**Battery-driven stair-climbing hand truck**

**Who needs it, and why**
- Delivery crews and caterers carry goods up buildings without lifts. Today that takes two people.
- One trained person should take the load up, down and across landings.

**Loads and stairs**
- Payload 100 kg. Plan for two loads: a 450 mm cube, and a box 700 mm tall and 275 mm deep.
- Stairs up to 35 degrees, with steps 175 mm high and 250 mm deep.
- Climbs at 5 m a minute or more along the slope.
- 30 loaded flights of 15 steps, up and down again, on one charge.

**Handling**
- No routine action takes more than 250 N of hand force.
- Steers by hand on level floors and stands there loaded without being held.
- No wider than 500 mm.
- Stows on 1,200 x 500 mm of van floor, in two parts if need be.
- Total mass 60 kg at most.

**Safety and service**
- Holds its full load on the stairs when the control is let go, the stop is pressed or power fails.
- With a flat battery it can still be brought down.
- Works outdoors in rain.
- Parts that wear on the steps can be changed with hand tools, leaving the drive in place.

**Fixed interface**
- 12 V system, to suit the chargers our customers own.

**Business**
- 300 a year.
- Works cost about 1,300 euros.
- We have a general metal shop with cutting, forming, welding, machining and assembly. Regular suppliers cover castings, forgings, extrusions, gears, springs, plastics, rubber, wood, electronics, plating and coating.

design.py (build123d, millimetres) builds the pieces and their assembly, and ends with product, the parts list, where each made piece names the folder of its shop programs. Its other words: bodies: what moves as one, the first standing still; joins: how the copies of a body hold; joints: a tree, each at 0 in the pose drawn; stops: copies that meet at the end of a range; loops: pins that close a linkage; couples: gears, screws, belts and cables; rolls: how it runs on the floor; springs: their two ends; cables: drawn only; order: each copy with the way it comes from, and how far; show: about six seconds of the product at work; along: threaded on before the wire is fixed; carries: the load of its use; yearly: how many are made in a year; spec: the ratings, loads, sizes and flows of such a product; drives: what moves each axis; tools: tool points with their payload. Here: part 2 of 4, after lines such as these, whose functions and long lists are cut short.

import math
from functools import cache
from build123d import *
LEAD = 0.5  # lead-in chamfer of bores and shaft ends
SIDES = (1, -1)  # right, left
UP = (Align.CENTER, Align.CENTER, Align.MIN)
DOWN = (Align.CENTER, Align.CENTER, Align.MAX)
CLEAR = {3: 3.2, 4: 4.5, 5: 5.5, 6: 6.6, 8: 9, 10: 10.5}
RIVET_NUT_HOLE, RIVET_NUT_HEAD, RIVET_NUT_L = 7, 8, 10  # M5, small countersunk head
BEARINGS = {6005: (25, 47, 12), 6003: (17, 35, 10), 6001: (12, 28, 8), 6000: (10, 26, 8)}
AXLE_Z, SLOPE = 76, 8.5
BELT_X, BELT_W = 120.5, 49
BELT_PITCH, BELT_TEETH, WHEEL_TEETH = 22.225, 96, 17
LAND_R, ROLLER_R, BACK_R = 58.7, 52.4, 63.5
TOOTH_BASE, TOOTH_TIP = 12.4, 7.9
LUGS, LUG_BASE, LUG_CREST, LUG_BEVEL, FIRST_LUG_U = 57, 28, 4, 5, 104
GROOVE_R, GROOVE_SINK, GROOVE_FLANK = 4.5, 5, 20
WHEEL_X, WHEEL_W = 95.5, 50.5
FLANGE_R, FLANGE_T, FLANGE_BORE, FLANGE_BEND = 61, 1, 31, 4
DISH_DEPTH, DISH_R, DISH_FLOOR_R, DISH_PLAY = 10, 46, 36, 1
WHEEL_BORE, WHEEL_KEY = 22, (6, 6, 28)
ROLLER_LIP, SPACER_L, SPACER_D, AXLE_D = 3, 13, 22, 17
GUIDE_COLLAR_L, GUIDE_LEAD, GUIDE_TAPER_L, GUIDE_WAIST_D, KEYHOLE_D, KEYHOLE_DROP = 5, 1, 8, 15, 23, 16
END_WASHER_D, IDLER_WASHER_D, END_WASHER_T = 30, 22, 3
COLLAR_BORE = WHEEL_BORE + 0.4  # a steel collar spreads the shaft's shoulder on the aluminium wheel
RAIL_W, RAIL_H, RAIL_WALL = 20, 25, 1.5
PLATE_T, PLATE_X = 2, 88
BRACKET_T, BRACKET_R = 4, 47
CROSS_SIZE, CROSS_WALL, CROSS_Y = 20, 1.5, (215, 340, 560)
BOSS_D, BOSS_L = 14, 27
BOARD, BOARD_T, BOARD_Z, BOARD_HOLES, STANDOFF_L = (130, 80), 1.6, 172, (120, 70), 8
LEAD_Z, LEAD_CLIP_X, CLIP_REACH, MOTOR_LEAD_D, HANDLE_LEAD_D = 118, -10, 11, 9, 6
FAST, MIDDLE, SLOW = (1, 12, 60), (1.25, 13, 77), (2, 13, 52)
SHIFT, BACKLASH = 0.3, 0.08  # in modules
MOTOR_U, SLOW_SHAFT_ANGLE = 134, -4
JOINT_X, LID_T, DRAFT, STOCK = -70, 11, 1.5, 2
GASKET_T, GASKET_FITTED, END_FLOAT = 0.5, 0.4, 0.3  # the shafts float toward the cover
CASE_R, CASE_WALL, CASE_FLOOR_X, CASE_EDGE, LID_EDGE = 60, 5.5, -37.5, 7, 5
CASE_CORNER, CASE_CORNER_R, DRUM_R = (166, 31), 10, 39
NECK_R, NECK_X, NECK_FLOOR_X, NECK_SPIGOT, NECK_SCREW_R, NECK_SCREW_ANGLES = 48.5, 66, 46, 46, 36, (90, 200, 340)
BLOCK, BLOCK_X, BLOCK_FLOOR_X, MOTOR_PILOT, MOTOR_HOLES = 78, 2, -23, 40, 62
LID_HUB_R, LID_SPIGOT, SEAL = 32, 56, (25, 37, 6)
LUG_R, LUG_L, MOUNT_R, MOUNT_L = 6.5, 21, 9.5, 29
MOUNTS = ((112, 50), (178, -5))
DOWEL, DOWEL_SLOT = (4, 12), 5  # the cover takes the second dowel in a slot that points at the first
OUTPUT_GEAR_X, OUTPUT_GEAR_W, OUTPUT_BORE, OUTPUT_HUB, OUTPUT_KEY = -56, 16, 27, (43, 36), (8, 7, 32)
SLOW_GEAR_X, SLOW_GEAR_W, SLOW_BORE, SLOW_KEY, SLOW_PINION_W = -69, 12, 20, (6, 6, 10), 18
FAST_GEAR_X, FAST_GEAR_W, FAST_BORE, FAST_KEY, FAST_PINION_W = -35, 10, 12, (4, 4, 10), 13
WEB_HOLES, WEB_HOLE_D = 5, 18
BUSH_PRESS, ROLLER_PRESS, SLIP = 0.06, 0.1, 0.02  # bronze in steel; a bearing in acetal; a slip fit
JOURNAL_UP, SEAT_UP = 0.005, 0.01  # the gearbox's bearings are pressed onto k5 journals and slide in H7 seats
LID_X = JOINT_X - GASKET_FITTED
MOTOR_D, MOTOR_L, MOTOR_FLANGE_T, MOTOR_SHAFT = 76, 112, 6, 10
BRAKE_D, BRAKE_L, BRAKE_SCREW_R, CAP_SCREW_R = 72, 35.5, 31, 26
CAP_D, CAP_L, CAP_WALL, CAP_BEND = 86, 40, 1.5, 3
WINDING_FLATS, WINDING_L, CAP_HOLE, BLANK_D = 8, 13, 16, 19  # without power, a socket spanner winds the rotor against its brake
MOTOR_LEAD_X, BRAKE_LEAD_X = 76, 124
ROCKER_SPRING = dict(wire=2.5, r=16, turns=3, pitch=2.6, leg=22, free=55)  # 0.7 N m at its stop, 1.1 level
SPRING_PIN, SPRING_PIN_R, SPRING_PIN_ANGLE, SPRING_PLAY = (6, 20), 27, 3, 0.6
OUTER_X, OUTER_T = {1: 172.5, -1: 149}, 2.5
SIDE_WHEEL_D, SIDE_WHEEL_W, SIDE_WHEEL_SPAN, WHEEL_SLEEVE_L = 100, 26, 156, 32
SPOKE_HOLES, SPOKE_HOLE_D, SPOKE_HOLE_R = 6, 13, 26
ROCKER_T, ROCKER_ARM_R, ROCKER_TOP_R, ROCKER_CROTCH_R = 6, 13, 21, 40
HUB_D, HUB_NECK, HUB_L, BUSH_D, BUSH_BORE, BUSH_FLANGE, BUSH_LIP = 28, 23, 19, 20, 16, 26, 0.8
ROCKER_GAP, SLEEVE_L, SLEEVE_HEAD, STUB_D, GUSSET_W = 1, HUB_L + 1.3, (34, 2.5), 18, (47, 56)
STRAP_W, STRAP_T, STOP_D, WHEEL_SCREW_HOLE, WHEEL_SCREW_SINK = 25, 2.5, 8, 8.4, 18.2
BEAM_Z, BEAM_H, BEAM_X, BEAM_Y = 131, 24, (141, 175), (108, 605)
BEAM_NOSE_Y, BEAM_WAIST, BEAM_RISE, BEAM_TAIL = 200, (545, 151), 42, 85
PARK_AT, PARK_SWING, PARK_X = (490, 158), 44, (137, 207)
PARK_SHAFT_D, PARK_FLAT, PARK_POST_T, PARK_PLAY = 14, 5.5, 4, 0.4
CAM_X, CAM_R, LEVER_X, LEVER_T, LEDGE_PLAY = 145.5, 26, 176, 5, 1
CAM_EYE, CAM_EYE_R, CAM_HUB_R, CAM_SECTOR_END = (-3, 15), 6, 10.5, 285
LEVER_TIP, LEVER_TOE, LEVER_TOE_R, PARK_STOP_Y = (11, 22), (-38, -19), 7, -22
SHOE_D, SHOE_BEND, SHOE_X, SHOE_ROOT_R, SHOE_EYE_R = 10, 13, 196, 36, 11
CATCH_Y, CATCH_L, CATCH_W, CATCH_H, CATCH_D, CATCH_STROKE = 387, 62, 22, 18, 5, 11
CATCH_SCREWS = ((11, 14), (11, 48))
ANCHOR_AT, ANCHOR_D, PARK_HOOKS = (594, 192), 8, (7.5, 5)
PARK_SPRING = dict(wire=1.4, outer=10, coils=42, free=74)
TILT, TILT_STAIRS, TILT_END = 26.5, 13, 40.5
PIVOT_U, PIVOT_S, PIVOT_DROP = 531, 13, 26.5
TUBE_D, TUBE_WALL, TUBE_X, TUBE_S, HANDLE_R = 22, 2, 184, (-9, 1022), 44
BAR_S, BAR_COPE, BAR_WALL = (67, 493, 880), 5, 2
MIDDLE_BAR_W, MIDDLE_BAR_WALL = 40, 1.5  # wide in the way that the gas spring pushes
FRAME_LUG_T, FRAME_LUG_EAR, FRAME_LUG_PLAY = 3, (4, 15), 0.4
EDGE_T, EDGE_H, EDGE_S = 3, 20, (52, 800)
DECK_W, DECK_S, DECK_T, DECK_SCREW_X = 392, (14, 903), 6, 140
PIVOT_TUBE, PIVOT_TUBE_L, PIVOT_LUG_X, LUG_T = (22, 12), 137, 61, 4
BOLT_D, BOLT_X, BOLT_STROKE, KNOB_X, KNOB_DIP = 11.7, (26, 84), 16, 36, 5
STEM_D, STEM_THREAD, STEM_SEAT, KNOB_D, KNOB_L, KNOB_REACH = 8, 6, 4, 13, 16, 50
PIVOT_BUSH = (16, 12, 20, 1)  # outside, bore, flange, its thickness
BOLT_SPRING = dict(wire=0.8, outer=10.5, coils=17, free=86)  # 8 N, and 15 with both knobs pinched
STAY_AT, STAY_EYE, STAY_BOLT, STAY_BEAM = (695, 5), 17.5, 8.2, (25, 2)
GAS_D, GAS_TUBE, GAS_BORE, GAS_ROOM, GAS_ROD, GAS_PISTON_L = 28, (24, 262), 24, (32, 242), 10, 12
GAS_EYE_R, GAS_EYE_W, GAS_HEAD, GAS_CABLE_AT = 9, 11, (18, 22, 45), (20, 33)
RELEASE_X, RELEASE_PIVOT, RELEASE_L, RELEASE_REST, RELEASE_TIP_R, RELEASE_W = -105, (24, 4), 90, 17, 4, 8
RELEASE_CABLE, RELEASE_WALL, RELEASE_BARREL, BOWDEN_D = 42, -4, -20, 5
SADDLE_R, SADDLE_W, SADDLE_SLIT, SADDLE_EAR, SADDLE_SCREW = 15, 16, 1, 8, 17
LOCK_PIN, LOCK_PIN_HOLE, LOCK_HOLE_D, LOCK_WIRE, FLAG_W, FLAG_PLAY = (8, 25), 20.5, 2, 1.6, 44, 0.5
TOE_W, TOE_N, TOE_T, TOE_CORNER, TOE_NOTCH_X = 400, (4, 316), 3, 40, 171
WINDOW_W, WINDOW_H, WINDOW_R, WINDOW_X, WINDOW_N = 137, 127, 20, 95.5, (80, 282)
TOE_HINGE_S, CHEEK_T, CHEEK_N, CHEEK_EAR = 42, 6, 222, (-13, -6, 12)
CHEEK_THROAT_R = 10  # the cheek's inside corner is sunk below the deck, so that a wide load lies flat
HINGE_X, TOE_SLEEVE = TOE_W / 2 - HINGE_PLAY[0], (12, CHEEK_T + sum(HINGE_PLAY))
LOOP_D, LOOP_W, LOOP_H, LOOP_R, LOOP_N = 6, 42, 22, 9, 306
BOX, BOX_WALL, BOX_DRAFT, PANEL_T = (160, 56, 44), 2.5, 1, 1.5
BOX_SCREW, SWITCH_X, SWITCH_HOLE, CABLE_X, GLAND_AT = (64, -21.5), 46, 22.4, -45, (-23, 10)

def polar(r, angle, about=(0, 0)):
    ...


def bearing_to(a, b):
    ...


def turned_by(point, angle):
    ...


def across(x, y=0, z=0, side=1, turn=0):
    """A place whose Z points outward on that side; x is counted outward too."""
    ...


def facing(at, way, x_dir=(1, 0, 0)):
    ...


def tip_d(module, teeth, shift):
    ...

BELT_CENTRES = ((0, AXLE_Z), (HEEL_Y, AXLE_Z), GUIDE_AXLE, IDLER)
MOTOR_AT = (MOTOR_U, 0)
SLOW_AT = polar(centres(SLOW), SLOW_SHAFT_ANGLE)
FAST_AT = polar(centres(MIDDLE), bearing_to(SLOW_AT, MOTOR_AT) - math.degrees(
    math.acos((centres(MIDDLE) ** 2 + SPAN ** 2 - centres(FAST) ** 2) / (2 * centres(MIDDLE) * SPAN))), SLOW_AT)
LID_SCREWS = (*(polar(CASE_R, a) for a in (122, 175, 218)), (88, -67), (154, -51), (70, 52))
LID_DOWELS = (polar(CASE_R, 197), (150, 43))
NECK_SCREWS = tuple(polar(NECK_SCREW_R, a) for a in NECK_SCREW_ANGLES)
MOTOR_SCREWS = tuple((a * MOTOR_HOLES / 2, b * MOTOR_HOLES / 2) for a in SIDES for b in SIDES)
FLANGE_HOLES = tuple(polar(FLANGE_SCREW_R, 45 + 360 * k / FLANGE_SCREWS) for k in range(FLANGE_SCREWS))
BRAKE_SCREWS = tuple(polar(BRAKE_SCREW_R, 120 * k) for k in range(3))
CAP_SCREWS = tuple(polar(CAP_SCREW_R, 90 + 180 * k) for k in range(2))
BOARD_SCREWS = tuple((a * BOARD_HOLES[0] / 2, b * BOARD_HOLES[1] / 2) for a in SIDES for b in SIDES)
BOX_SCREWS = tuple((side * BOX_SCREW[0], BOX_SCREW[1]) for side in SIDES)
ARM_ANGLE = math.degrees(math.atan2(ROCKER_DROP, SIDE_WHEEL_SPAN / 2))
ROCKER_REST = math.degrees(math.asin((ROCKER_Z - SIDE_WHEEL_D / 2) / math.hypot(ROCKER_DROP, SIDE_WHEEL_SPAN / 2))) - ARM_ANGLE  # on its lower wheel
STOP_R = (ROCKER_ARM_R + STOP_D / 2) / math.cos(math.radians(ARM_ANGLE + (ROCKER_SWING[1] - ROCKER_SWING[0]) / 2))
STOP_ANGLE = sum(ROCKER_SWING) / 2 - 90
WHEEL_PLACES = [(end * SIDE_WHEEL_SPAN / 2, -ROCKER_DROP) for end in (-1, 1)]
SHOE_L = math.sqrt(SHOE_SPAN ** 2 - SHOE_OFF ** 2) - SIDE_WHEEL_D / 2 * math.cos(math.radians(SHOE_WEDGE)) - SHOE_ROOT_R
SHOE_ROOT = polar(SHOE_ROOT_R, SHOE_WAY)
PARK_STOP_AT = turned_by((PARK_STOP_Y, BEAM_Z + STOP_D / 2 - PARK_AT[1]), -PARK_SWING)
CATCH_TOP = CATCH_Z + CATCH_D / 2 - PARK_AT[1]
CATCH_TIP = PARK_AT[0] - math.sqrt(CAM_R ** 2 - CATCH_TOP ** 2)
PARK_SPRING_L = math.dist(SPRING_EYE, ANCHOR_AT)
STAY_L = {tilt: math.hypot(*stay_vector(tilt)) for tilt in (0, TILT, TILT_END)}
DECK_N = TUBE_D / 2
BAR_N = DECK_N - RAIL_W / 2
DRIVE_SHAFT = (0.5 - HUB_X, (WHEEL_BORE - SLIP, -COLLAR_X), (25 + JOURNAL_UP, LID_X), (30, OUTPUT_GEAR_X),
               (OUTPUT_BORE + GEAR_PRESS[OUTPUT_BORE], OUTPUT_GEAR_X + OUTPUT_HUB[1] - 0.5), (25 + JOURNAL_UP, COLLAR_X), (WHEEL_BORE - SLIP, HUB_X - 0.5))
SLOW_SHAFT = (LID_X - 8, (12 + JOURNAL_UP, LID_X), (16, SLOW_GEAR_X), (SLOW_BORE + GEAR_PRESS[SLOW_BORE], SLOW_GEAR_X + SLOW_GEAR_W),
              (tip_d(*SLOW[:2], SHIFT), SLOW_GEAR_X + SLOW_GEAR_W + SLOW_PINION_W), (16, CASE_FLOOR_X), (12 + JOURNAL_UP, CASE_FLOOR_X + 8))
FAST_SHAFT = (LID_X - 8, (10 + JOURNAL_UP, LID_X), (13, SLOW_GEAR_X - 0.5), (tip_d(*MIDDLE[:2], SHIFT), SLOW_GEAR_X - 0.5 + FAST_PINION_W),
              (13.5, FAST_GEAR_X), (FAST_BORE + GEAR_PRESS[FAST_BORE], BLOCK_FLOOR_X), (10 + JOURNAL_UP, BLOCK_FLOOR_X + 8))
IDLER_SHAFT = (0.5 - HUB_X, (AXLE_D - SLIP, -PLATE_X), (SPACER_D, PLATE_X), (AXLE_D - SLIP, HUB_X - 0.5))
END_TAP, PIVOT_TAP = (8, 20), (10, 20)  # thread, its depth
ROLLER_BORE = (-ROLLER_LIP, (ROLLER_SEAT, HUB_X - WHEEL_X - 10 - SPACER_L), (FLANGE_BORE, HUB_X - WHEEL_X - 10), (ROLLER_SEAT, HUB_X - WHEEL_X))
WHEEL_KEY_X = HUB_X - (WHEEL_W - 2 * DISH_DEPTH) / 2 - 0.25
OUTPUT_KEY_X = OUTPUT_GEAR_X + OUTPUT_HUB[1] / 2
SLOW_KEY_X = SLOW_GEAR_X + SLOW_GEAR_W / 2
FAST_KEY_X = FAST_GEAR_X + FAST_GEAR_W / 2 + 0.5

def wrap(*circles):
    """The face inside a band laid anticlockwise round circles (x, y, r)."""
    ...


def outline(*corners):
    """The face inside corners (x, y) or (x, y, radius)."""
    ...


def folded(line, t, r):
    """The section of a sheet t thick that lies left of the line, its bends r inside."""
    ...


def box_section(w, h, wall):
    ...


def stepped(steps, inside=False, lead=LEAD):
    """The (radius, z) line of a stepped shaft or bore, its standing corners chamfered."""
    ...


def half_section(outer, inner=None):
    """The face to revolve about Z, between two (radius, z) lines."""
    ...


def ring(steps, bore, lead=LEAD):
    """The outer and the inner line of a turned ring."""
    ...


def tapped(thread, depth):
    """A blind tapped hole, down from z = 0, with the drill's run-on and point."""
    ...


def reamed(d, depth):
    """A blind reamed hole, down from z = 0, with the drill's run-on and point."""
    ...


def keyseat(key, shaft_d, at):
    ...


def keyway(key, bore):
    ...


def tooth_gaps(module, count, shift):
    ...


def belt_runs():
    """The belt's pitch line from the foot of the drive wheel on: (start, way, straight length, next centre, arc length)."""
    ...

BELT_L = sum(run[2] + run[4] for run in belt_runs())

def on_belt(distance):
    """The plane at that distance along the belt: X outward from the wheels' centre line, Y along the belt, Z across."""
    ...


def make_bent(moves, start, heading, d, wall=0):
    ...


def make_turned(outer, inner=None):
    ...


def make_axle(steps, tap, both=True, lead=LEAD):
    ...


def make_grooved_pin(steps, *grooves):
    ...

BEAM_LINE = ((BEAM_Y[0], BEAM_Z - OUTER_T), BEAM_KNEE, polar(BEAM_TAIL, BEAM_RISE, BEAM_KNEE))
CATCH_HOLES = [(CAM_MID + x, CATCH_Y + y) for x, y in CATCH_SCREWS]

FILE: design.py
def make_beam_top():
    inner, outer = BEAM_X
    plan = outline((outer, BEAM_Y[0]), (outer, 2 * BEAM_Y[1]), (BEAM_WAIST[1], 2 * BEAM_Y[1]), (BEAM_WAIST[1], BEAM_WAIST[0] + 20, 10), (inner, BEAM_WAIST[0], 10),
                   (inner, BEAM_NOSE_Y, 10), (outer - 8, BEAM_Y[0]))
    with BuildPart() as p:
        extrude(Plane.YZ.offset(inner) * folded(BEAM_LINE, OUTER_T, OUTER_T), amount=outer - inner)
        extrude(plan, amount=2 * BEAM_Z, mode=Mode.INTERSECT)
        with Locations(*((*at, BEAM_Z) for at in CATCH_HOLES)):
            Hole(CLEAR[4] / 2, 2 * OUTER_T)
    return p.part


# ---------------------------------------------------------------- gearbox

def case_outline(inset=0):
    u, v = CASE_CORNER
    return wrap((0, 0, CASE_R - inset), (*FAST_AT, DRUM_R - inset), (u, -v, CASE_CORNER_R - inset), (u, v, CASE_CORNER_R - inset))


def drafted(r, height):
    return r - height * math.tan(math.radians(DRAFT))


def stump(at, r, start, end, edge=0, foot=0):
    """A round boss or pocket from start to end, with draft and a rounded far edge; foot blends it into a wall 1 on from its start."""
    wall = start + math.copysign(1, end - start)
    root = ((r + foot, start), (r + foot, wall), (r, wall, foot)) if foot else ((r, start),)
    section = outline((0, start), *root, (drafted(r, abs(end - start)), end, edge), (0, end))
    return Pos(*at) * Solid.revolve(Plane.XZ * section, 360, Axis.Z)


def block(shape, start, end, edge):
    """An outline drawn from start to end, with draft and a rounded far edge."""
    face = Pos(0, 0, start) * (shape if end > start else -shape)
    solid = Solid.extrude_taper(face, (0, 0, end - start), DRAFT)
    return solid.fillet(edge, solid.faces().sort_by(Axis.Z)[-1 if end > start else 0].edges()) if edge else solid


def square(size, r):
    return outline(*((MOTOR_U + a * size / 2, b * size / 2, r) for a, b in ((1, 1), (-1, 1), (-1, -1), (1, -1))))


CASE_LUGS = [*((at, LUG_R, LUG_L) for at in LID_SCREWS + LID_DOWELS), *((at, MOUNT_R, MOUNT_L) for at in MOUNTS)]


CASE_PARTING = JOINT_X - STOCK


def gear_case_outside():
    """Drawn in u, v and x, with stock on the joint, the neck's end and the motor's face."""
    roof = CASE_FLOOR_X + CASE_WALL
    with BuildPart() as p:
        add(block(case_outline(), CASE_PARTING, roof, CASE_EDGE))
        add(stump((0, 0), NECK_R, roof - 1, NECK_X + BRACKET_T + STOCK, foot=3))
        add(block(square(BLOCK, 8), roof - CASE_EDGE - 1, BLOCK_X + STOCK, 0))
        add(stump(FAST_AT, DRUM_R - 1.5, roof - CASE_EDGE - 1, BLOCK_FLOOR_X + CASE_WALL, 3))
        add(stump(FAST_AT, 18, BLOCK_FLOOR_X, BLOCK_FLOOR_X + 13, 3))
        add(stump(SLOW_AT, 23, roof - 1, CASE_FLOOR_X + 13, 3))
        for at, r, length in CASE_LUGS:
            add(stump(at, r, CASE_PARTING, JOINT_X + length, 3))
    return p.part


def gear_case_room():
    with BuildPart() as p:
        add(block(case_outline(CASE_WALL), CASE_PARTING, CASE_FLOOR_X, 3))
        add(stump((0, 0), NECK_R - CASE_WALL, CASE_FLOOR_X - 1, NECK_FLOOR_X, 6, foot=4))
        add(stump(FAST_AT, DRUM_R - CASE_WALL - 1, CASE_FLOOR_X - 4, BLOCK_FLOOR_X, 1.5))
        add(block(square(BLOCK - 2 * CASE_WALL - 4, 8), CASE_FLOOR_X - 1, BLOCK_FLOOR_X, 3))
    return p.part


def seat(d, mouth, floor, lead=True):
    """A bore from its mouth to its floor, with a lead-in."""
    way = math.copysign(LEAD, floor - mouth)
    line = [(d / 2 + LEAD, mouth), (d / 2, mouth + way)] if lead else [(d / 2, mouth)]
    return Solid.revolve(Plane.XZ * outline((0, mouth), *line, (d / 2, floor), (0, floor)), 360, Axis.Z)


CASE_SEATS = (((0, 0), BEARINGS[6005][1], NECK_FLOOR_X, NECK_FLOOR_X + 12), (SLOW_AT, BEARINGS[6001][1], CASE_FLOOR_X, CASE_FLOOR_X + 8),
              (FAST_AT, BEARINGS[6000][1], BLOCK_FLOOR_X, BLOCK_FLOOR_X + 8))
LID_SEATS = tuple((at, d, LID_X, LID_X - (floor - mouth) - END_FLOAT) for at, d, mouth, floor in CASE_SEATS)
RELIEF, RELIEF_DEPTH = 7, 0.5  # the floor of a blind seat is sunk, so that it touches the outer ring only
LID_TAP, MOUNT_TAP, NECK_TAP, MOTOR_TAP = (5, 12), (8, 18), (8, 12), (5, 12)
DOWEL_DEPTH = 6.5
GEAR_POCKETS = (((0, 0), 110, CASE_FLOOR_X), (SLOW_AT, 101, -55), (FAST_AT, 65, BLOCK_FLOOR_X))  # milled round each gear, wherever the core has stood


def make_gear_case():
    with BuildPart() as p:
        add(gear_case_outside())
        add(gear_case_room(), mode=Mode.SUBTRACT)
        split(bisect_by=Plane.XY.offset(JOINT_X))
        split(bisect_by=Plane.XY.offset(NECK_X + BRACKET_T), keep=Keep.BOTTOM)
        with BuildSketch(Plane.XY.offset(NECK_X)):
            Circle(NECK_R)
            Circle(NECK_SPIGOT / 2, mode=Mode.SUBTRACT)
        extrude(amount=BRACKET_T, mode=Mode.SUBTRACT)
        extrude(Plane.XY.offset(BLOCK_X) * square(BLOCK, 1), amount=2 * STOCK, mode=Mode.SUBTRACT)
        for at, d, floor in GEAR_POCKETS:
            add(Pos(*at) * seat(d, JOINT_X, floor, False), mode=Mode.SUBTRACT)
        for at, d, mouth, floor in CASE_SEATS:
            add(Pos(*at) * seat(d + SEAT_UP, mouth, floor), mode=Mode.SUBTRACT)
        for at, d, mouth, floor in CASE_SEATS[1:]:
            add(Pos(*at) * seat(d - RELIEF, floor, floor + RELIEF_DEPTH, False), mode=Mode.SUBTRACT)
        add(seat(SEAL[1], NECK_X + BRACKET_T, NECK_FLOOR_X), mode=Mode.SUBTRACT)
        add(Pos(*MOTOR_AT) * seat(MOTOR_PILOT, BLOCK_X, BLOCK_FLOOR_X), mode=Mode.SUBTRACT)
        for places, tap in ((LID_SCREWS, LID_TAP), (MOUNTS, MOUNT_TAP)):
            with Locations(*(Pos(*at, JOINT_X) * Rot(180, 0, 0) for at in places)):
                add(tapped(*tap), mode=Mode.SUBTRACT)
        with Locations(*(Pos(*at, JOINT_X) * Rot(180, 0, 0) for at in LID_DOWELS)):
            add(reamed(DOWEL[0], DOWEL_DEPTH), mode=Mode.SUBTRACT)
        with Locations(*((*at, NECK_X) for at in NECK_SCREWS)):
            add(tapped(*NECK_TAP), mode=Mode.SUBTRACT)
        with Locations(*((MOTOR_U + u, v, BLOCK_X) for u, v in MOTOR_SCREWS)):
            add(tapped(*MOTOR_TAP), mode=Mode.SUBTRACT)
    return p.part


LID_BACK = LID_X - LID_T
LID_SEAT = LID_BACK - 1


def gear_cover_casting():
    parting = LID_X + STOCK
    with BuildPart() as p:
        add(block(case_outline(), parting, LID_BACK, LID_EDGE))
        add(stump((0, 0), LID_HUB_R, LID_BACK + 1, -PLATE_X - PLATE_T - STOCK, foot=3))
        for at in (SLOW_AT, FAST_AT):
            add(stump(at, 19, LID_BACK + 1, LID_BACK - 3, 2))
        for at in LID_SCREWS + LID_DOWELS:
            add(stump(at, LUG_R, parting, LID_SEAT))
        for at in MOUNTS:
            add(stump(at, MOUNT_R, parting, -PLATE_X - STOCK))
    return p.part


def make_gear_cover():
    with BuildPart() as p:
        add(gear_cover_casting())
        split(bisect_by=Plane.XY.offset(LID_X), keep=Keep.BOTTOM)
        split(bisect_by=Plane.XY.offset(-PLATE_X - PLATE_T))
        with BuildSketch(Plane.XY.offset(-PLATE_X)):
            Circle(2 * MOTOR_U)
            Circle(LID_SPIGOT / 2, mode=Mode.SUBTRACT)
        extrude(amount=-PLATE_T, mode=Mode.SUBTRACT)
        for at, d, mouth, floor in LID_SEATS:
            add(Pos(*at) * seat(d + SEAT_UP, mouth, floor), mode=Mode.SUBTRACT)
        for at, d, mouth, floor in LID_SEATS[1:]:
            add(Pos(*at) * seat(d - RELIEF, floor, floor - RELIEF_DEPTH, False), mode=Mode.SUBTRACT)
        add(seat(SEAL[1], -PLATE_X - PLATE_T, LID_X), mode=Mode.SUBTRACT)
        for places, d in ((LID_SCREWS, CLEAR[5]), (MOUNTS, CLEAR[8])):
            with Locations(*((*at, LID_X) for at in places)):
                Hole(d / 2, 2 * LID_T)
        with Locations(*((*at, LID_X) for at in LID_DOWELS)):
            add(reamed(DOWEL[0], DOWEL_DEPTH), mode=Mode.SUBTRACT)
        with BuildSketch(Plane.XY.offset(LID_X)):
            with Locations(LID_DOWELS[1]):
                SlotOverall(DOWEL_SLOT, DOWEL[0] + SLIP, rotation=bearing_to(*LID_DOWELS))
        extrude(amount=-DOWEL_DEPTH, mode=Mode.SUBTRACT)
    return p.part


def make_gasket():
    with BuildPart() as p:
        with BuildSketch():
            add(case_outline())
            for at, r, _ in CASE_LUGS:
                with Locations(at):
                    Circle(r)
            add(case_outline(CASE_WALL), mode=Mode.SUBTRACT)
            for places, d in ((LID_SCREWS, CLEAR[5]), (MOUNTS, CLEAR[8]), (LID_DOWELS, CLEAR[4])):
                with Locations(*places):
                    Circle(d / 2, mode=Mode.SUBTRACT)
        extrude(amount=GASKET_T)
    return p.part


DRIVE_KEYS = ((WHEEL_KEY, WHEEL_BORE, WHEEL_KEY_X), (WHEEL_KEY, WHEEL_BORE, -WHEEL_KEY_X), (OUTPUT_KEY, OUTPUT_BORE, OUTPUT_KEY_X))


def make_drive_shaft():
    with BuildPart() as p:
        add(make_axle(DRIVE_SHAFT, END_TAP))
        for key in DRIVE_KEYS:
            add(keyseat(*key), mode=Mode.SUBTRACT)
    return p.part


def make_pinion_shaft(steps, stage, pinion, key):
    with BuildPart() as p:
        revolve(half_section(stepped(steps)), Axis.Z)
        extrude(Plane.XY.offset(pinion[0]) * tooth_gaps(*stage[:2], SHIFT), amount=pinion[1] - pinion[0], mode=Mode.SUBTRACT)
        add(keyseat(*key), mode=Mode.SUBTRACT)
    return p.part


SLOW_PINION = (SLOW_SHAFT, SLOW, (SLOW_SHAFT[3][1], SLOW_SHAFT[4][1]), (SLOW_KEY, SLOW_BORE, SLOW_KEY_X))
FAST_PINION = (FAST_SHAFT, MIDDLE, (FAST_SHAFT[2][1], FAST_SHAFT[3][1]), (FAST_KEY, FAST_BORE, FAST_KEY_X))


def make_slow_pinion_shaft():
    return make_pinion_shaft(*SLOW_PINION)


def make_fast_pinion_shaft():
    return make_pinion_shaft(*FAST_PINION)


def web_holes(circle):
    return [polar(circle, 180 + 360 * k / WEB_HOLES) for k in range(WEB_HOLES)] if circle else []


def make_gear(stage, steps, bore, key, hole_circle):
    with BuildPart() as p:
        revolve(half_section(*ring(steps, bore)), Axis.Z)
        extrude(keyway(key, bore), amount=steps[-1][1], mode=Mode.SUBTRACT)
        for at in web_holes(hole_circle):
            with Locations(at):
                Hole(WEB_HOLE_D / 2)
        extrude(tooth_gaps(stage[0], stage[2], -SHIFT), amount=steps[1][1], mode=Mode.SUBTRACT)
    return p.part


OUTPUT_GEAR = (SLOW, (0, (tip_d(SLOW[0], SLOW[2], -SHIFT), OUTPUT_GEAR_W), OUTPUT_HUB), OUTPUT_BORE, OUTPUT_KEY, 33)
SLOW_GEAR = (MIDDLE, (0, (tip_d(MIDDLE[0], MIDDLE[2], -SHIFT), SLOW_GEAR_W)), SLOW_BORE, SLOW_KEY, 30)
FAST_GEAR = (FAST, (0, (tip_d(FAST[0], FAST[2], -SHIFT), FAST_GEAR_W)), FAST_BORE, FAST_KEY, 0)


def make_output_gear():
    return make_gear(*OUTPUT_GEAR)


def make_slow_gear():
    return make_gear(*SLOW_GEAR)


def make_fast_gear():
    return make_gear(*FAST_GEAR)


GEAR_SPACER = ((0, (30, NECK_FLOOR_X - OUTPUT_GEAR_X - OUTPUT_HUB[1])), 25.4)


def make_gear_spacer():
    return make_turned(*ring(*GEAR_SPACER))


CAP_LINE = ((CAP_HOLE / 2, 0), (CAP_D / 2, 0), (CAP_D / 2, CAP_L))


def make_brake_cap():
    """Open toward +Z; the brake's lead leaves between its rim and the motor."""
    with BuildPart() as p:
        revolve(Plane.XZ * folded(CAP_LINE, CAP_WALL, CAP_BEND), Axis.Z)
        with Locations(*CAP_SCREWS):
            Hole(CLEAR[4] / 2)
    return p.part


# ---------------------------------------------------------------- track wheels

DISH_LINE = ((FLANGE_BORE / 2, 0), (DISH_FLOOR_R, 0), (DISH_R, DISH_DEPTH), (FLANGE_R, DISH_DEPTH))
RECESS = ((DISH_FLOOR_R + DISH_PLAY, 0), (DISH_R + 2 * DISH_PLAY, DISH_DEPTH))


def make_wheel_flange():
    with BuildPart() as p:
        revolve(Plane.XZ * folded(DISH_LINE, FLANGE_T, FLANGE_BEND), Axis.Z)
        with Locations(*FLANGE_HOLES):
            Hole(CLEAR[5] / 2)
    return p.part


DRIVE_WHEEL = (stepped((0, (2 * LAND_R, WHEEL_W))),
               [*((r, DISH_DEPTH - z) for r, z in RECESS[::-1]), *stepped((DISH_DEPTH, (WHEEL_BORE, WHEEL_W - DISH_DEPTH)), True),
                *((r, WHEEL_W - DISH_DEPTH + z) for r, z in RECESS)])
WHEEL_HOLE_D, WHEEL_HOLES = 18, [polar(26, 90 * k) for k in range(4)]
RIM_HOLE_D, RIM_HOLES = 12, [polar(40.5, 15 + 30 * k) for k in range(12)]


def groove_mouth(side):
    """Where a tooth groove's flank leaves its round floor, and a point on it beyond the rim."""
    foot = polar(GROOVE_R, side * (90 + GROOVE_FLANK), (LAND_R - GROOVE_SINK, 0))
    return foot, polar(12, side * GROOVE_FLANK, foot)


def make_drive_wheel():
    groove = wrap((LAND_R - GROOVE_SINK, 0, GROOVE_R), (*groove_mouth(-1)[1], 0), (*groove_mouth(1)[1], 0))
    with BuildPart() as p:
        revolve(half_section(*DRIVE_WHEEL), Axis.Z)
        with BuildSketch():
            with PolarLocations(0, WHEEL_TEETH):
                add(groove)
            add(keyway(WHEEL_KEY, WHEEL_BORE))
        extrude(amount=WHEEL_W, mode=Mode.SUBTRACT)
        with Locations(*FLANGE_HOLES):
            Hole(5 / 2)
        for places, d in ((WHEEL_HOLES, WHEEL_HOLE_D), (RIM_HOLES, RIM_HOLE_D)):
            with Locations(*places):
                Hole(d / 2)
    return p.part


ROLLER = (stepped((-ROLLER_LIP, (2 * FLANGE_R, 0), (2 * ROLLER_R, WHEEL_W))),
          [*stepped(ROLLER_BORE, True), *((r, WHEEL_W - DISH_DEPTH + z) for r, z in RECESS)])
ROLLER_TAP, ROLLER_HOLE_D, ROLLER_HOLES = (5, 13), 20, [polar(38, 22.5 + 45 * k) for k in range(8)]


def make_roller():
    with BuildPart() as p:
        revolve(half_section(*ROLLER), Axis.Z)
        with Locations(*((*at, WHEEL_W - DISH_DEPTH) for at in FLANGE_HOLES)):
            add(tapped(*ROLLER_TAP), mode=Mode.SUBTRACT)
        with Locations(*ROLLER_HOLES):
            Hole(ROLLER_HOLE_D / 2)
    return p.part


def make_idler_axle():
    return make_axle(IDLER_SHAFT, END_TAP)


GUIDE_TAPER = ((GUIDE_WAIST_D / 2, PLATE_X - GUIDE_COLLAR_L - GUIDE_TAPER_L), (SPACER_D / 2, PLATE_X - GUIDE_COLLAR_L))
GUIDE_WAIST = (*((r, -z) for r, z in GUIDE_TAPER[::-1]), *GUIDE_TAPER)


def make_guide_axle():
    """Its ends are those of the idler axle; between its collars it is turned down."""
    with BuildPart() as p:
        add(make_axle(IDLER_SHAFT, END_TAP, lead=GUIDE_LEAD))
        revolve(Plane.XZ * outline(*GUIDE_WAIST), Axis.Z, mode=Mode.SUBTRACT)
    return p.part


AXLE_SPACER = ((0, (SPACER_D, SPACER_L)), AXLE_D + 0.25)


def make_axle_spacer():
    return make_turned(*ring(*AXLE_SPACER))


def make_washer(d, bore, t):
    with BuildPart() as p:
        Cylinder(d / 2, t, align=UP)
        Hole(bore / 2)
    return p.part


def make_wheel_washer():
    return make_washer(END_WASHER_D, CLEAR[8], END_WASHER_T)


def make_wheel_collar():
    return make_washer(END_WASHER_D, COLLAR_BORE, END_WASHER_T)


def make_idler_washer():
    return make_washer(IDLER_WASHER_D, CLEAR[8], END_WASHER_T)


# ---------------------------------------------------------------- rockers and wheel stop

SPRING_PIN_HOLES = [polar(SPRING_PIN_R, angle) for angle in (SPRING_PIN_ANGLE, 180 - SPRING_PIN_ANGLE)]  # for the right side, for the left


def make_rocker_plate():
    front, rear = WHEEL_PLACES
    crotch = (0, -(ROCKER_ARM_R + ROCKER_CROTCH_R) / math.cos(math.radians(ARM_ANGLE)), -ROCKER_CROTCH_R)
    with BuildPart() as p:
        extrude(wrap((0, 0, ROCKER_TOP_R), (*front, ROCKER_ARM_R), crotch, (*rear, ROCKER_ARM_R)), amount=ROCKER_T)
        Hole(HUB_NECK / 2 + 0.1)
        with Locations(*SPRING_PIN_HOLES):
            Hole(SPRING_PIN[0] / 2)
        with Locations(*(Pos(*at) * Rot(180, 0, 0) for at in WHEEL_PLACES)):
            CounterSinkHole(WHEEL_SCREW_HOLE / 2, WHEEL_SCREW_SINK / 2, ROCKER_T, 90)
    return p.part


ROCKER_HUB = ((0, (HUB_NECK, ROCKER_T), (HUB_D, HUB_L)), BUSH_D)
ROCKER_BUSH = ((-BUSH_LIP, (BUSH_FLANGE, 0), (BUSH_D + BUSH_PRESS, HUB_L)), BUSH_BORE, 0.3)
ROCKER_SLEEVE = ((0, (BUSH_BORE - 0.16, SLEEVE_L), (SLEEVE_HEAD[0], SLEEVE_L + SLEEVE_HEAD[1])), CLEAR[10], 0.3)


def make_rocker_hub():
    return make_turned(*ring(*ROCKER_HUB))


def make_rocker_bush():
    return make_turned(*ring(*ROCKER_BUSH))


def make_rocker_sleeve():
    return make_turned(*ring(*ROCKER_SLEEVE))


def leg_leaves(pin_r, pin_d):
    """How many degrees before a pin a leg of the rocker's spring leaves its coil."""
    return math.degrees(math.acos((ROCKER_SPRING["r"] + (ROCKER_SPRING["wire"] + pin_d) / 2) / pin_r))


SPRING_START = SPRING_PIN_ANGLE + ROCKER_REST + leg_leaves(SPRING_PIN_R, SPRING_PIN[0])
SPRING_SWEEP = 360 * ROCKER_SPRING["turns"] + (STOP_ANGLE - leg_leaves(STOP_R, STOP_D) - SPRING_START) % 360
SPRING_RISE = ROCKER_SPRING["pitch"] * SPRING_SWEEP / 360
SPRING_TIPS = ((ROCKER_SPRING["r"], -ROCKER_SPRING["leg"], 0), (*turned_by((ROCKER_SPRING["r"], ROCKER_SPRING["leg"]), SPRING_SWEEP), SPRING_RISE))


def make_rocker_spring():
    """As it sits. The first leg lifts the rocker's pin, the last lies on the stop."""
    r, wire = ROCKER_SPRING["r"], ROCKER_SPRING["wire"]
    with BuildPart() as p:
        with Locations((0, 0, SPRING_RISE / 2)):
            Cylinder(r + wire / 2, SPRING_RISE + wire)
        Hole(r - wire / 2)
        for tip, way in zip(SPRING_TIPS, (90, SPRING_SWEEP - 90)):
            with BuildSketch(Plane(tip, z_dir=(*polar(1, way), 0))):
                Circle(wire / 2 - 0.01)
            extrude(amount=ROCKER_SPRING["leg"])
    return p.part


def make_wheel_strap():
    with BuildPart() as p:
        with BuildSketch():
            RectangleRounded(SIDE_WHEEL_SPAN + STRAP_W, STRAP_W, 4)
            with Locations(*((y, 0) for y, _ in WHEEL_PLACES)):
                Circle(WHEEL_SCREW_HOLE / 2, mode=Mode.SUBTRACT)
        extrude(amount=STRAP_T)
    return p.part

def make_pedal_post():
    foot = BEAM_Z - PARK_AT[1]
    with BuildPart() as p:
        extrude(wrap((0, 0, 12), (-16, foot, 0), (16, foot, 0)), amount=PARK_POST_T)
        Hole((PARK_SHAFT_D + PARK_PLAY) / 2)
    return p.part


POST_X = (BEAM_X[0], BEAM_X[1] - PARK_POST_T)
PARK_SHAFT = (PARK_X[0], (PARK_SHAFT_D, PARK_X[1]))
CLIP_T = 1.2
PARK_GROOVE = (10, POST_X[0] - PARK_PLAY - CLIP_T - 0.1, CLIP_T + 0.1)  # DIN 6799
PARK_FLAT_END = CAM_X + LEVER_T + 0.2


def make_pedal_shaft():
    """The flat on its +Y side drives the cam."""
    with BuildPart() as p:
        add(make_grooved_pin(PARK_SHAFT, PARK_GROOVE))
        with Locations((0, PARK_FLAT, PARK_FLAT_END)):
            Box(PARK_SHAFT_D, PARK_SHAFT_D, PARK_FLAT_END, align=(Align.CENTER, Align.MIN, Align.MAX), mode=Mode.SUBTRACT)
    return p.part


def make_pedal_cam():
    """Drawn released: the catch's bolt then lies over its ledge. Set, its rim holds the bolt back."""
    ledge, notch = CATCH_TOP - CATCH_D - LEDGE_PLAY, CATCH_TIP - PARK_AT[0] + CATCH_STROKE + 1.5
    with BuildPart() as p:
        with BuildSketch():
            Circle(CAM_R)
            add(outline((notch, 0), (notch, ledge, 1), (-CAM_R, ledge), (-CAM_R, -2 * CAM_R), polar(2 * CAM_R, CAM_SECTOR_END), (6, 0)), mode=Mode.INTERSECT)
            Circle(CAM_HUB_R)
            add(wrap((0, 0, CAM_EYE_R), (*CAM_EYE, CAM_EYE_R)))
            Circle(PARK_SHAFT_D / 2 + 0.1, mode=Mode.SUBTRACT)
            with Locations((0, PARK_FLAT + 0.1)):
                Rectangle(10, 2, align=(Align.CENTER, Align.MIN))
            with Locations(CAM_EYE):
                Circle(2, mode=Mode.SUBTRACT)
        extrude(amount=LEVER_T)
    return p.part


def make_pedal_lever():
    """Drawn set. Its toe is pressed down to lift the pawl."""
    with BuildPart() as p:
        extrude(wrap((*SHOE_ROOT, SHOE_EYE_R), (*LEVER_TIP, 4), (-8, 21, -8), (*PARK_STOP_AT, 9), (*LEVER_TOE, LEVER_TOE_R)), amount=LEVER_T)
        Hole(PARK_SHAFT_D / 2 + 0.1)
        for at, d in ((SHOE_ROOT, SHOE_D), (PARK_STOP_AT, STOP_D)):
            with Locations(at):
                Hole(d / 2 + 0.1)
    return p.part


PARK_STOP = (POST_X[1] - 2, (STOP_D, LEVER_X + LEVER_T))


def make_pedal_stop():
    return make_turned(stepped(PARK_STOP))


SHOE = ((SHOE_X - LEVER_X - SHOE_BEND, (90, SHOE_BEND), SHOE_L - SHOE_BEND), (0, 0), 0, SHOE_D)


def make_brake_shoe():
    return make_bent(*SHOE)


def make_spring(spring, length):
    with BuildPart() as p:
        Cylinder(spring["outer"] / 2, length, align=UP)
        Hole(spring["outer"] / 2 - spring["wire"])
    return p.part


def make_pedal_spring():
    return make_spring(PARK_SPRING, PARK_SPRING_L - sum(PARK_HOOKS))


# ---------------------------------------------------------------- load frame

LEG_L = TUBE_S[1] - TUBE_S[0] - HANDLE_R
HANDLE = ((LEG_L, (90, HANDLE_R), 2 * (TUBE_X - HANDLE_R), (90, HANDLE_R), LEG_L), (TUBE_X, TUBE_S[0]), 90, TUBE_D, TUBE_WALL)
BOSS_PLAY = 0.25


def make_handle_loop():
    with BuildPart() as p:
        add(make_bent(*HANDLE))
        with Locations(across(0, TOE_HINGE_S)):
            Cylinder((BOSS_D + BOSS_PLAY) / 2, 3 * TUBE_X, mode=Mode.SUBTRACT)
    return p.part


BAR_HALF = TUBE_X - BAR_COPE
# Rivet nuts for the deck, the cable's clip and the switch box: where each enters, and its way in
BAR_HOLES = (*(((side * DECK_SCREW_X, 0, RAIL_W / 2), (0, 0, -1)) for side in SIDES), ((CABLE_X + CLIP_REACH, 0, -RAIL_W / 2), (0, 0, 1)),
             *(((x, RAIL_H / 2, 0), (0, -1, 0)) for x, _ in BOX_SCREWS))
MIDDLE_BAR_HOLES = BAR_HOLES[:3]


def make_bar(width, wall, holes):
    with BuildPart() as p:
        extrude(Plane.YZ * box_section(width, RAIL_W, wall), amount=BAR_HALF, both=True)
        with Locations(*(facing((side * TUBE_X, 0, -BAR_N), (0, 1, 0)) for side in SIDES)):
            Cylinder(TUBE_D / 2, 2 * width, mode=Mode.SUBTRACT)
        with Locations(*(facing(*hole) * Rot(180, 0, 0) for hole in holes)):
            CounterSinkHole(RIVET_NUT_HOLE / 2, RIVET_NUT_HEAD / 2, 2 * wall, 90)
    return p.part


def make_cross_bar():
    return make_bar(RAIL_H, BAR_WALL, BAR_HOLES)


def make_middle_cross_bar():
    return make_bar(MIDDLE_BAR_W, MIDDLE_BAR_WALL, MIDDLE_BAR_HOLES)


def make_frame_lug():
    """A saddle: its ears are welded to both sides of the middle cross bar."""
    notch, top = MIDDLE_BAR_W + FRAME_LUG_PLAY, -STAY_EYE - FRAME_LUG_EAR[1]
    half = notch / 2 + FRAME_LUG_EAR[0]
    with BuildPart() as p:
        with BuildSketch():
            add(wrap((0, 0, CROSS_SIZE / 2), (-half, -STAY_EYE, 0), (-half, top, 0), (half, top, 0), (half, -STAY_EYE, 0)))
            with Locations((0, -STAY_EYE - RAIL_W / 2)):
                RectangleRounded(notch, RAIL_W, MIDDLE_BAR_WALL, mode=Mode.SUBTRACT)
        extrude(amount=FRAME_LUG_T)
        Hole(STAY_BOLT / 2)
    return p.part


def make_edge_bar():
    with BuildPart() as p:
        Box(EDGE_T, EDGE_S[1] - EDGE_S[0], EDGE_H, align=(Align.CENTER, Align.MIN, Align.CENTER))
    return p.part


def make_pivot_lug():
    """Drawn in s and n; its step takes the lowest cross bar."""
    front, rear, under = BAR_S[0] - RAIL_H / 2, BAR_S[0] + RAIL_H / 2, BAR_N - RAIL_W / 2
    with BuildPart() as p:
        extrude(wrap((PIVOT_S, -PIVOT_DROP, 16), (rear - 5, under - 6, 4), (rear - 1, under, 0), (front, under, 0), (front, DECK_N - 3, 0)), amount=LUG_T)
        with Locations((PIVOT_S, -PIVOT_DROP)):
            Hole(PIVOT_TUBE[0] / 2 + 0.1)
    return p.part


STEM_SLOT = STEM_D + 0.4
STEM_SLOT_X = (KNOB_X - BOLT_STROKE + 0.2, KNOB_X - 0.2)


def make_pivot_tube():
    with BuildPart() as p:
        Cylinder(PIVOT_TUBE[0] / 2, PIVOT_TUBE_L)
        Hole(PIVOT_TUBE[1] / 2)
        with BuildSketch(Plane.YZ):
            with Locations(*((0, side * sum(STEM_SLOT_X) / 2) for side in SIDES)):
                SlotCenterToCenter(STEM_SLOT_X[1] - STEM_SLOT_X[0], STEM_SLOT, rotation=90)
        extrude(amount=PIVOT_TUBE[0], mode=Mode.SUBTRACT)
    return p.part


RELEASE_BOLT = (BOLT_X[0], (BOLT_D, BOLT_X[1]))
BOLT_LEAD, STEM_SPOT = 1, 8.5


def make_release_bolt():
    with BuildPart() as p:
        revolve(half_section(stepped(RELEASE_BOLT, lead=BOLT_LEAD)), Axis.Z)
        with Locations(Pos(BOLT_D / 2, 0, KNOB_X) * Rot(0, 90, 0)):
            CounterBoreHole(STEM_THREAD / 2, STEM_SPOT / 2, BOLT_D / 2 - STEM_SEAT)
    return p.part


STEM_TOP = KNOB_REACH - KNOB_L
KNOB_STEM = (STEM_SEAT - 9, (STEM_THREAD, STEM_SEAT), (STEM_D, STEM_TOP), (STEM_THREAD, STEM_TOP + 9))
STEM_RELIEFS = ((4.6, STEM_SEAT - 2, 2), (4.6, STEM_TOP, 2))


def make_knob_stem():
    return make_grooved_pin(KNOB_STEM, *STEM_RELIEFS)


def make_bolt_spring():
    return make_spring(BOLT_SPRING, 2 * BOLT_X[0])


FRAME_BUSH = ((-PIVOT_BUSH[3], (PIVOT_BUSH[2], 0), (PIVOT_BUSH[0] + BUSH_PRESS, RAIL_W)), PIVOT_BUSH[1], 0.3)


def make_pivot_bush():
    return make_turned(*ring(*FRAME_BUSH))


DECK_SCREWS = [(side * DECK_SCREW_X, s) for s in BAR_S for side in SIDES]
DECK_SINK, DECK_CORNER = 11.2, 4


def make_load_deck():
    with BuildPart() as p:
        with BuildSketch():
            with Locations((0, sum(DECK_S) / 2)):
                RectangleRounded(DECK_W, DECK_S[1] - DECK_S[0], DECK_CORNER)
        extrude(amount=DECK_T)
        with Locations(*((*at, DECK_T) for at in DECK_SCREWS)):
            CounterSinkHole(CLEAR[5] / 2, DECK_SINK / 2, DECK_T, 90)
    return p.part


def make_toe_plate():
    """Drawn in x and n. The two steps in its lower edge stand on the frame's tubes."""
    half = [(TOE_NOTCH_X, TOE_N[0], 2), (TOE_NOTCH_X, DECK_N, 1), (TOE_W / 2, DECK_N), (TOE_W / 2, TOE_N[1], TOE_CORNER)]
    window = outline((-WINDOW_W / 2 - 1, 0, 1), (WINDOW_W / 2 + 1, 0, 1), (0, WINDOW_H, WINDOW_R))
    with BuildPart() as p:
        with BuildSketch():
            add(outline(*half, *((-c[0], *c[1:]) for c in half[::-1])))
            with Locations(*((side * WINDOW_X, WINDOW_N[0]) for side in SIDES), Location((0, WINDOW_N[1]), 180)):
                add(window, mode=Mode.SUBTRACT)
        extrude(amount=TOE_T)
    return p.part


def make_toe_cheek():
    """Drawn in s and n."""
    with BuildPart() as p:
        extrude(wrap((TOE_HINGE_S, 0, 16), (TOE_T + CHEEK_THROAT_R, DECK_N + DECK_T, -CHEEK_THROAT_R), (TOE_T, CHEEK_N, 0), (0, CHEEK_N, 0), CHEEK_EAR), amount=CHEEK_T)
        with Locations((TOE_HINGE_S, 0)):
            Hole(TOE_SLEEVE[0] / 2 + 0.1)
    return p.part


HINGE_SLEEVE = ((0, (TOE_SLEEVE[0] - 0.1, TOE_SLEEVE[1])), 8.2, 0.3)


def make_hinge_sleeve():
    return make_turned(*ring(*HINGE_SLEEVE))


STRAP_LOOP = ((LOOP_H - LOOP_R, (90, LOOP_R), LOOP_W - 2 * LOOP_R, (90, LOOP_R), LOOP_H - LOOP_R), (-LOOP_W / 2, 0), -90, LOOP_D)


def make_strap_loop():
    return make_bent(*STRAP_LOOP)


def box_outside():
    with BuildPart() as p:
        with BuildSketch(Plane.XY.offset(BOX[2])):
            RectangleRounded(*BOX[:2], 5)
        extrude(amount=-BOX[2], taper=BOX_DRAFT)
        fillet(p.faces().sort_by(Axis.Z)[0].edges(), 1.5)
    return p.part


def make_switch_box():
    """Open toward +Z, the handle. Two screws go through its posts into the top cross bar."""
    wide, high, deep = BOX
    with BuildPart() as p:
        add(box_outside())
        with BuildSketch(Plane.XY.offset(deep)):
            RectangleRounded(wide - 2 * BOX_WALL, high - 2 * BOX_WALL, 2.5)
        extrude(amount=BOX_WALL - deep, taper=BOX_DRAFT, mode=Mode.SUBTRACT)
        fillet(p.faces().filter_by(Plane.XY).sort_by(Axis.Z)[1].edges(), 1)
        with Locations(*((*at, BOX_WALL) for at in BOX_SCREWS)):
            Cone(5.2, 4.6, deep - BOX_WALL, align=UP)
        with Locations(*BOX_SCREWS):
            Cone(CLEAR[5] / 2 - 0.1, CLEAR[5] / 2 + 0.3, deep, align=UP, mode=Mode.SUBTRACT)
        with Locations(GLAND_AT):
            Hole(12.4 / 2)
    return p.part


def make_switch_panel():
    with BuildPart() as p:
        with BuildSketch():
            RectangleRounded(*BOX[:2], 5)
            with GridLocations(SWITCH_X, 0, 3, 1):
                Circle(SWITCH_HOLE / 2, mode=Mode.SUBTRACT)
            with Locations(*BOX_SCREWS):
                Circle(CLEAR[5] / 2, mode=Mode.SUBTRACT)
        extrude(amount=PANEL_T)
    return p.part


def make_controller_board():
    with BuildPart() as p:
        with BuildSketch():
            Rectangle(*BOARD)
            with Locations(*BOARD_SCREWS):
                Circle(CLEAR[3] / 2, mode=Mode.SUBTRACT)
        extrude(amount=BOARD_T)
    return p.part


# ---------------------------------------------------------------- bought units

def make_track():
    foot, first = BACK_R - 2, BELT_L - belt_runs()[-1][4] - FIRST_LUG_U
    lug = outline((foot, -LUG_BASE / 2 - 2), (AXLE_Z, -LUG_CREST / 2), (AXLE_Z, LUG_CREST / 2), (foot, LUG_BASE / 2 + 2))
    lug_front = outline((foot, -BELT_W / 2), (BACK_R, -BELT_W / 2), (AXLE_Z, LUG_BEVEL - BELT_W / 2), (AXLE_Z, BELT_W / 2 - LUG_BEVEL), (BACK_R, BELT_W / 2), (foot, BELT_W / 2))
    tooth = outline((ROLLER_R, -TOOTH_TIP / 2), (LAND_R + 1, -TOOTH_BASE / 2 - 0.3), (LAND_R + 1, TOOTH_BASE / 2 + 0.3), (ROLLER_R, TOOTH_TIP / 2))
    room = (Plane.YZ * wrap(*((*c, LAND_R) for c in BELT_CENTRES))).cut(*(on_belt(BELT_L * k / BELT_TEETH) * tooth for k in range(BELT_TEETH)))
    with BuildPart() as one:
        extrude(lug, amount=BELT_W / 2, both=True)
        extrude(Plane.XZ * lug_front, amount=LUG_BASE, both=True, mode=Mode.INTERSECT)
    with BuildPart() as p:
        extrude(Plane.YZ * wrap(*((*c, BACK_R) for c in BELT_CENTRES)), amount=BELT_W / 2, both=True)
        with Locations(*(on_belt(first + BELT_L * k / LUGS) for k in range(LUGS))):
            add(one.part)
        extrude(Pos(-BELT_W, 0, 0) * room, amount=2 * BELT_W, dir=(1, 0, 0), mode=Mode.SUBTRACT)
    return p.part


def make_motor():
    """The face that bolts to the gear case is z = 0."""
    with BuildPart() as p:
        with BuildSketch():
            RectangleRounded(BLOCK, BLOCK, 8)
            with Locations(*MOTOR_SCREWS):
                Circle(CLEAR[5] / 2, mode=Mode.SUBTRACT)
        extrude(amount=MOTOR_FLANGE_T)
        revolve(half_section(stepped((-4, (MOTOR_PILOT - 0.04, 0), (MOTOR_D, MOTOR_L)))), Axis.Z)
        with Locations(Pos(MOTOR_D / 2 - 2, 0, MOTOR_LEAD_X - BLOCK_X) * Rot(0, 90, 0)):
            Cylinder(7, 8, align=UP)  # lead bush
        revolve(half_section([(6.05, -4), (6.05, 10), (26.5, 10), (26.5, MOTOR_L - 14), (MOTOR_SHAFT / 2 + 0.05, MOTOR_L - 14), (MOTOR_SHAFT / 2 + 0.05, MOTOR_L)]), Axis.Z, mode=Mode.SUBTRACT)
        with Locations(*((*at, MOTOR_L) for at in BRAKE_SCREWS)):
            Hole(4 / 2, 11)
    return p.part


SHAFT_FLAT = 4


def make_motor_rotor():
    pinion = (FAST_GEAR_X - BLOCK_X - 0.5, FAST_GEAR_X - BLOCK_X + FAST_GEAR_W + 0.5)
    tail = MOTOR_L + 20
    with BuildPart() as p:
        revolve(half_section(stepped((pinion[0], (tip_d(*FAST[:2], SHIFT), pinion[1]), (10, -16), (12, 10.2), (20, 16), (52, 76), (26, MOTOR_L - 14.2), (MOTOR_SHAFT, tail)))), Axis.Z)
        extrude(Plane.XY.offset(pinion[0]) * tooth_gaps(*FAST[:2], SHIFT), amount=pinion[1] - pinion[0], mode=Mode.SUBTRACT)
        with Locations((SHAFT_FLAT, 0, MOTOR_L + 1)):
            Box(5, MOTOR_SHAFT, 20, align=(Align.MIN, Align.CENTER, Align.MIN), mode=Mode.SUBTRACT)
        with BuildSketch(Plane.XY.offset(tail)):
            RegularPolygon(WINDING_FLATS / 2, 6, major_radius=False, rotation=30)
        extrude(amount=WINDING_L)
    return p.part


def make_brake():
    with BuildPart() as p:
        revolve(half_section(stepped((0, (BRAKE_D, BRAKE_L))), [(10, 0), (10, 3), (27, 3), (27, 9.4), (10, 9.4), (10, BRAKE_L)]), Axis.Z)
        with Locations(*((*at, BRAKE_L) for at in BRAKE_SCREWS)):
            CounterBoreHole(CLEAR[4] / 2, 4, 5)
        with Locations(*((*at, BRAKE_L) for at in CAP_SCREWS)):
            Hole(4 / 2, 9)
    return p.part


def make_brake_disc():
    with BuildPart() as p:
        revolve(half_section(stepped((1.5, (18, 3.2), (52, 9.2), (18, 18)))), Axis.Z)
        with BuildSketch():
            Circle(MOTOR_SHAFT / 2)
            split(bisect_by=Plane.YZ.offset(SHAFT_FLAT), keep=Keep.BOTTOM)
        extrude(amount=20, mode=Mode.SUBTRACT)
    return p.part


def make_blanking_plug():
    """z = 0 is the cap's outer face."""
    return make_turned(stepped((-CAP_WALL - 1.5, (CAP_HOLE + 1, -CAP_WALL), (CAP_HOLE, 0), (BLANK_D, 1)), lead=0.3),
                       [(CAP_HOLE / 2 - 1, -CAP_WALL - 1.5), (CAP_HOLE / 2 - 1, 0), (0, 0), (0, 1)])


def make_bearing_ring(number, outer):
    bore, d, w = BEARINGS[number]
    split_d = bore + 0.32 * (d - bore)
    return make_turned(*(ring((0, (d, w)), split_d + 0.6, 0.3) if outer else ring((0, (split_d, w)), bore, 0.3)))


def make_shaft_seal():
    """As fitted: its rubber case and its lip are squeezed to their seats."""
    bore, d, w = SEAL
    with BuildPart() as p:
        revolve(Plane.XZ * outline((bore / 2, 0), (bore / 2 + 1.5, 0), (bore / 2 + 2.5, w - 1.5), (d / 2 - 1.5, w - 1.5), (d / 2 - 1.5, 0), (d / 2, 0), (d / 2, w), (bore / 2 + 1.5, w), (bore / 2, 1.5)), Axis.Z)
    return p.part


def make_key(key):
    with BuildPart() as p:
        with BuildSketch():
            SlotOverall(key[2], key[0])
        extrude(amount=key[1])
    return p.part


def make_side_wheel():
    r, w = SIDE_WHEEL_D / 2, SIDE_WHEEL_W / 2
    half = [(6.1, w), (15, w, 1), (17, w - 8, 2), (35, w - 8, 2), (37, w - 1, 0.5), (39, w - 1), (40, w), (r - 1, w, 4)]
    with BuildPart() as p:
        revolve(Plane.XZ * outline(*half, (r, 4, 20), (r, -4, 20), *((c[0], -c[1], *c[2:]) for c in half[::-1])), Axis.Z)
        with PolarLocations(SPOKE_HOLE_R, SPOKE_HOLES):
            Hole(SPOKE_HOLE_D / 2)
    return p.part


def make_wheel_sleeve():
    w, end = SIDE_WHEEL_W / 2 + 0.5, WHEEL_SLEEVE_L / 2
    return make_turned(*ring((-end, (18, -w), (12, w), (18, end)), 8.2))


def make_catch():
    """The bolt's axis is the Y axis."""
    with BuildPart() as p:
        with Locations((CATCH_W / 2 - 5, CATCH_L / 2)):
            Box(CATCH_W, CATCH_L, CATCH_H)
            with Locations((3.5, 0, 2 - CATCH_H / 2)):
                Box(CATCH_W - 11, CATCH_L - 4, CATCH_H, align=UP, mode=Mode.SUBTRACT)
        with Locations(Rot(90, 0, 0)):
            Hole(CATCH_D / 2 + 0.1)
        with Locations(*CATCH_SCREWS):
            Hole(CLEAR[4] / 2)
    return p.part


def make_catch_bolt():
    """Along Z, from its head in front of the housing to its tip."""
    tip = CATCH_TIP - CATCH_Y
    with BuildPart() as p:
        revolve(half_section(stepped((-CATCH_STROKE - 6, (10, -CATCH_STROKE), (CATCH_D, CATCH_L), (8, CATCH_L + 2), (CATCH_D, tip)), lead=0.1)), Axis.Z)
    return p.part


def gas_eye(reach):
    """The outline of an eye whose shank runs so far along Z."""
    half = math.copysign(GAS_EYE_R - 3, reach)
    return Plane.YZ * wrap((0, 0, GAS_EYE_R), (half, reach, 0), (-half, reach, 0))


def make_gas_spring():
    """Along Z from its eye."""
    with BuildPart() as p:
        revolve(half_section(stepped((GAS_TUBE[0], (GAS_D, GAS_TUBE[1])), lead=2)), Axis.Z)
        revolve(half_section(stepped((GAS_ROOM[0], (GAS_BORE, GAS_ROOM[1]), (GAS_ROD + 0.1, GAS_TUBE[1])), lead=0)), Axis.Z, mode=Mode.SUBTRACT)
        extrude(gas_eye(GAS_TUBE[0]), amount=GAS_EYE_W / 2, both=True)
        with Locations(across(0)):
            Hole(STAY_BOLT / 2)
    return p.part


def make_gas_spring_rod():
    """Its eye lies at the origin, and it runs toward -Z. The Bowden cable enters its head from -X and opens the piston's valve."""
    piston, (head_d, neck, head) = GAS_ROOM[1] - STAY_L[TILT_END], GAS_HEAD
    with BuildPart() as p:
        revolve(half_section(stepped((piston - GAS_PISTON_L, (GAS_BORE - 0.1, piston), (GAS_ROD, -head), (head_d, -neck)))), Axis.Z)
        extrude(gas_eye(-neck), amount=GAS_EYE_W / 2, both=True)
        with Locations(across(0, 0, -GAS_CABLE_AT[1], -1)):
            Cylinder(BOWDEN_D / 2 + 2, GAS_CABLE_AT[0], align=UP)
        with Locations(across(0)):
            Hole(STAY_BOLT / 2)
    return p.part


SADDLE_SCREWS = [across(SADDLE_SLIT / 2 + SADDLE_EAR, side * SADDLE_SCREW, side=-1) for side in SIDES]


def make_saddle(hole):
    """Half of a clamp round the Z axis, on its +X side."""
    with BuildPart() as p:
        Cylinder(SADDLE_R, SADDLE_W)
        Box(2 * SADDLE_EAR + SADDLE_SLIT, 2 * SADDLE_SCREW + 10, SADDLE_W)
        Hole(TUBE_D / 2)
        split(bisect_by=Plane.YZ.offset(SADDLE_SLIT / 2))
        with Locations(*SADDLE_SCREWS):
            Hole(hole / 2)
    return p.part


def make_lever_cap():
    return make_saddle(CLEAR[4])


def make_lever_bracket():
    """Z runs along the handle. The blade turns on its pin, and its heel rests on the wall that takes the cable's sheath."""
    top, back = RELEASE_CABLE + 6, -SADDLE_W / 2
    with BuildPart() as p:
        add(make_saddle(4))
        extrude(Plane.XZ * outline((SADDLE_R - 2, back), (top, back, 2), (top, 0, 2), (RELEASE_PIVOT[0] + 6, 12, 6), (SADDLE_R - 2, -back)), amount=RELEASE_W / 2 + 3, both=True)
        with Locations((SADDLE_R + 1, 0, RELEASE_WALL)):
            Box(top, RELEASE_W + 0.4, top, align=(Align.MIN, Align.CENTER, Align.MIN), mode=Mode.SUBTRACT)
        with Locations(facing((RELEASE_PIVOT[0], 0, RELEASE_PIVOT[1]), (0, 1, 0))):
            Cylinder(2.5, RELEASE_W + 2)
        with Locations((RELEASE_CABLE, 0, back)):
            Cylinder(BOWDEN_D / 2 + 2, back - RELEASE_BARREL, align=DOWN)
    return p.part


def make_lever_blade():
    tip = polar(RELEASE_L, 90 - RELEASE_REST, RELEASE_PIVOT)
    with BuildPart() as p:
        with BuildSketch(Plane.XZ):
            add(wrap((*RELEASE_PIVOT, 6), (*tip, RELEASE_TIP_R)))
            add(wrap((*RELEASE_PIVOT, 5), (RELEASE_CABLE, RELEASE_WALL + 4, 4), (*polar(25, 90 - RELEASE_REST, RELEASE_PIVOT), 3)))
            with Locations(RELEASE_PIVOT):
                Circle(2.6, mode=Mode.SUBTRACT)
        extrude(amount=RELEASE_W / 2, both=True)
    return p.part


LOCK_SHANK = (-LOCK_PIN[1], (LOCK_PIN[0], LUG_T))
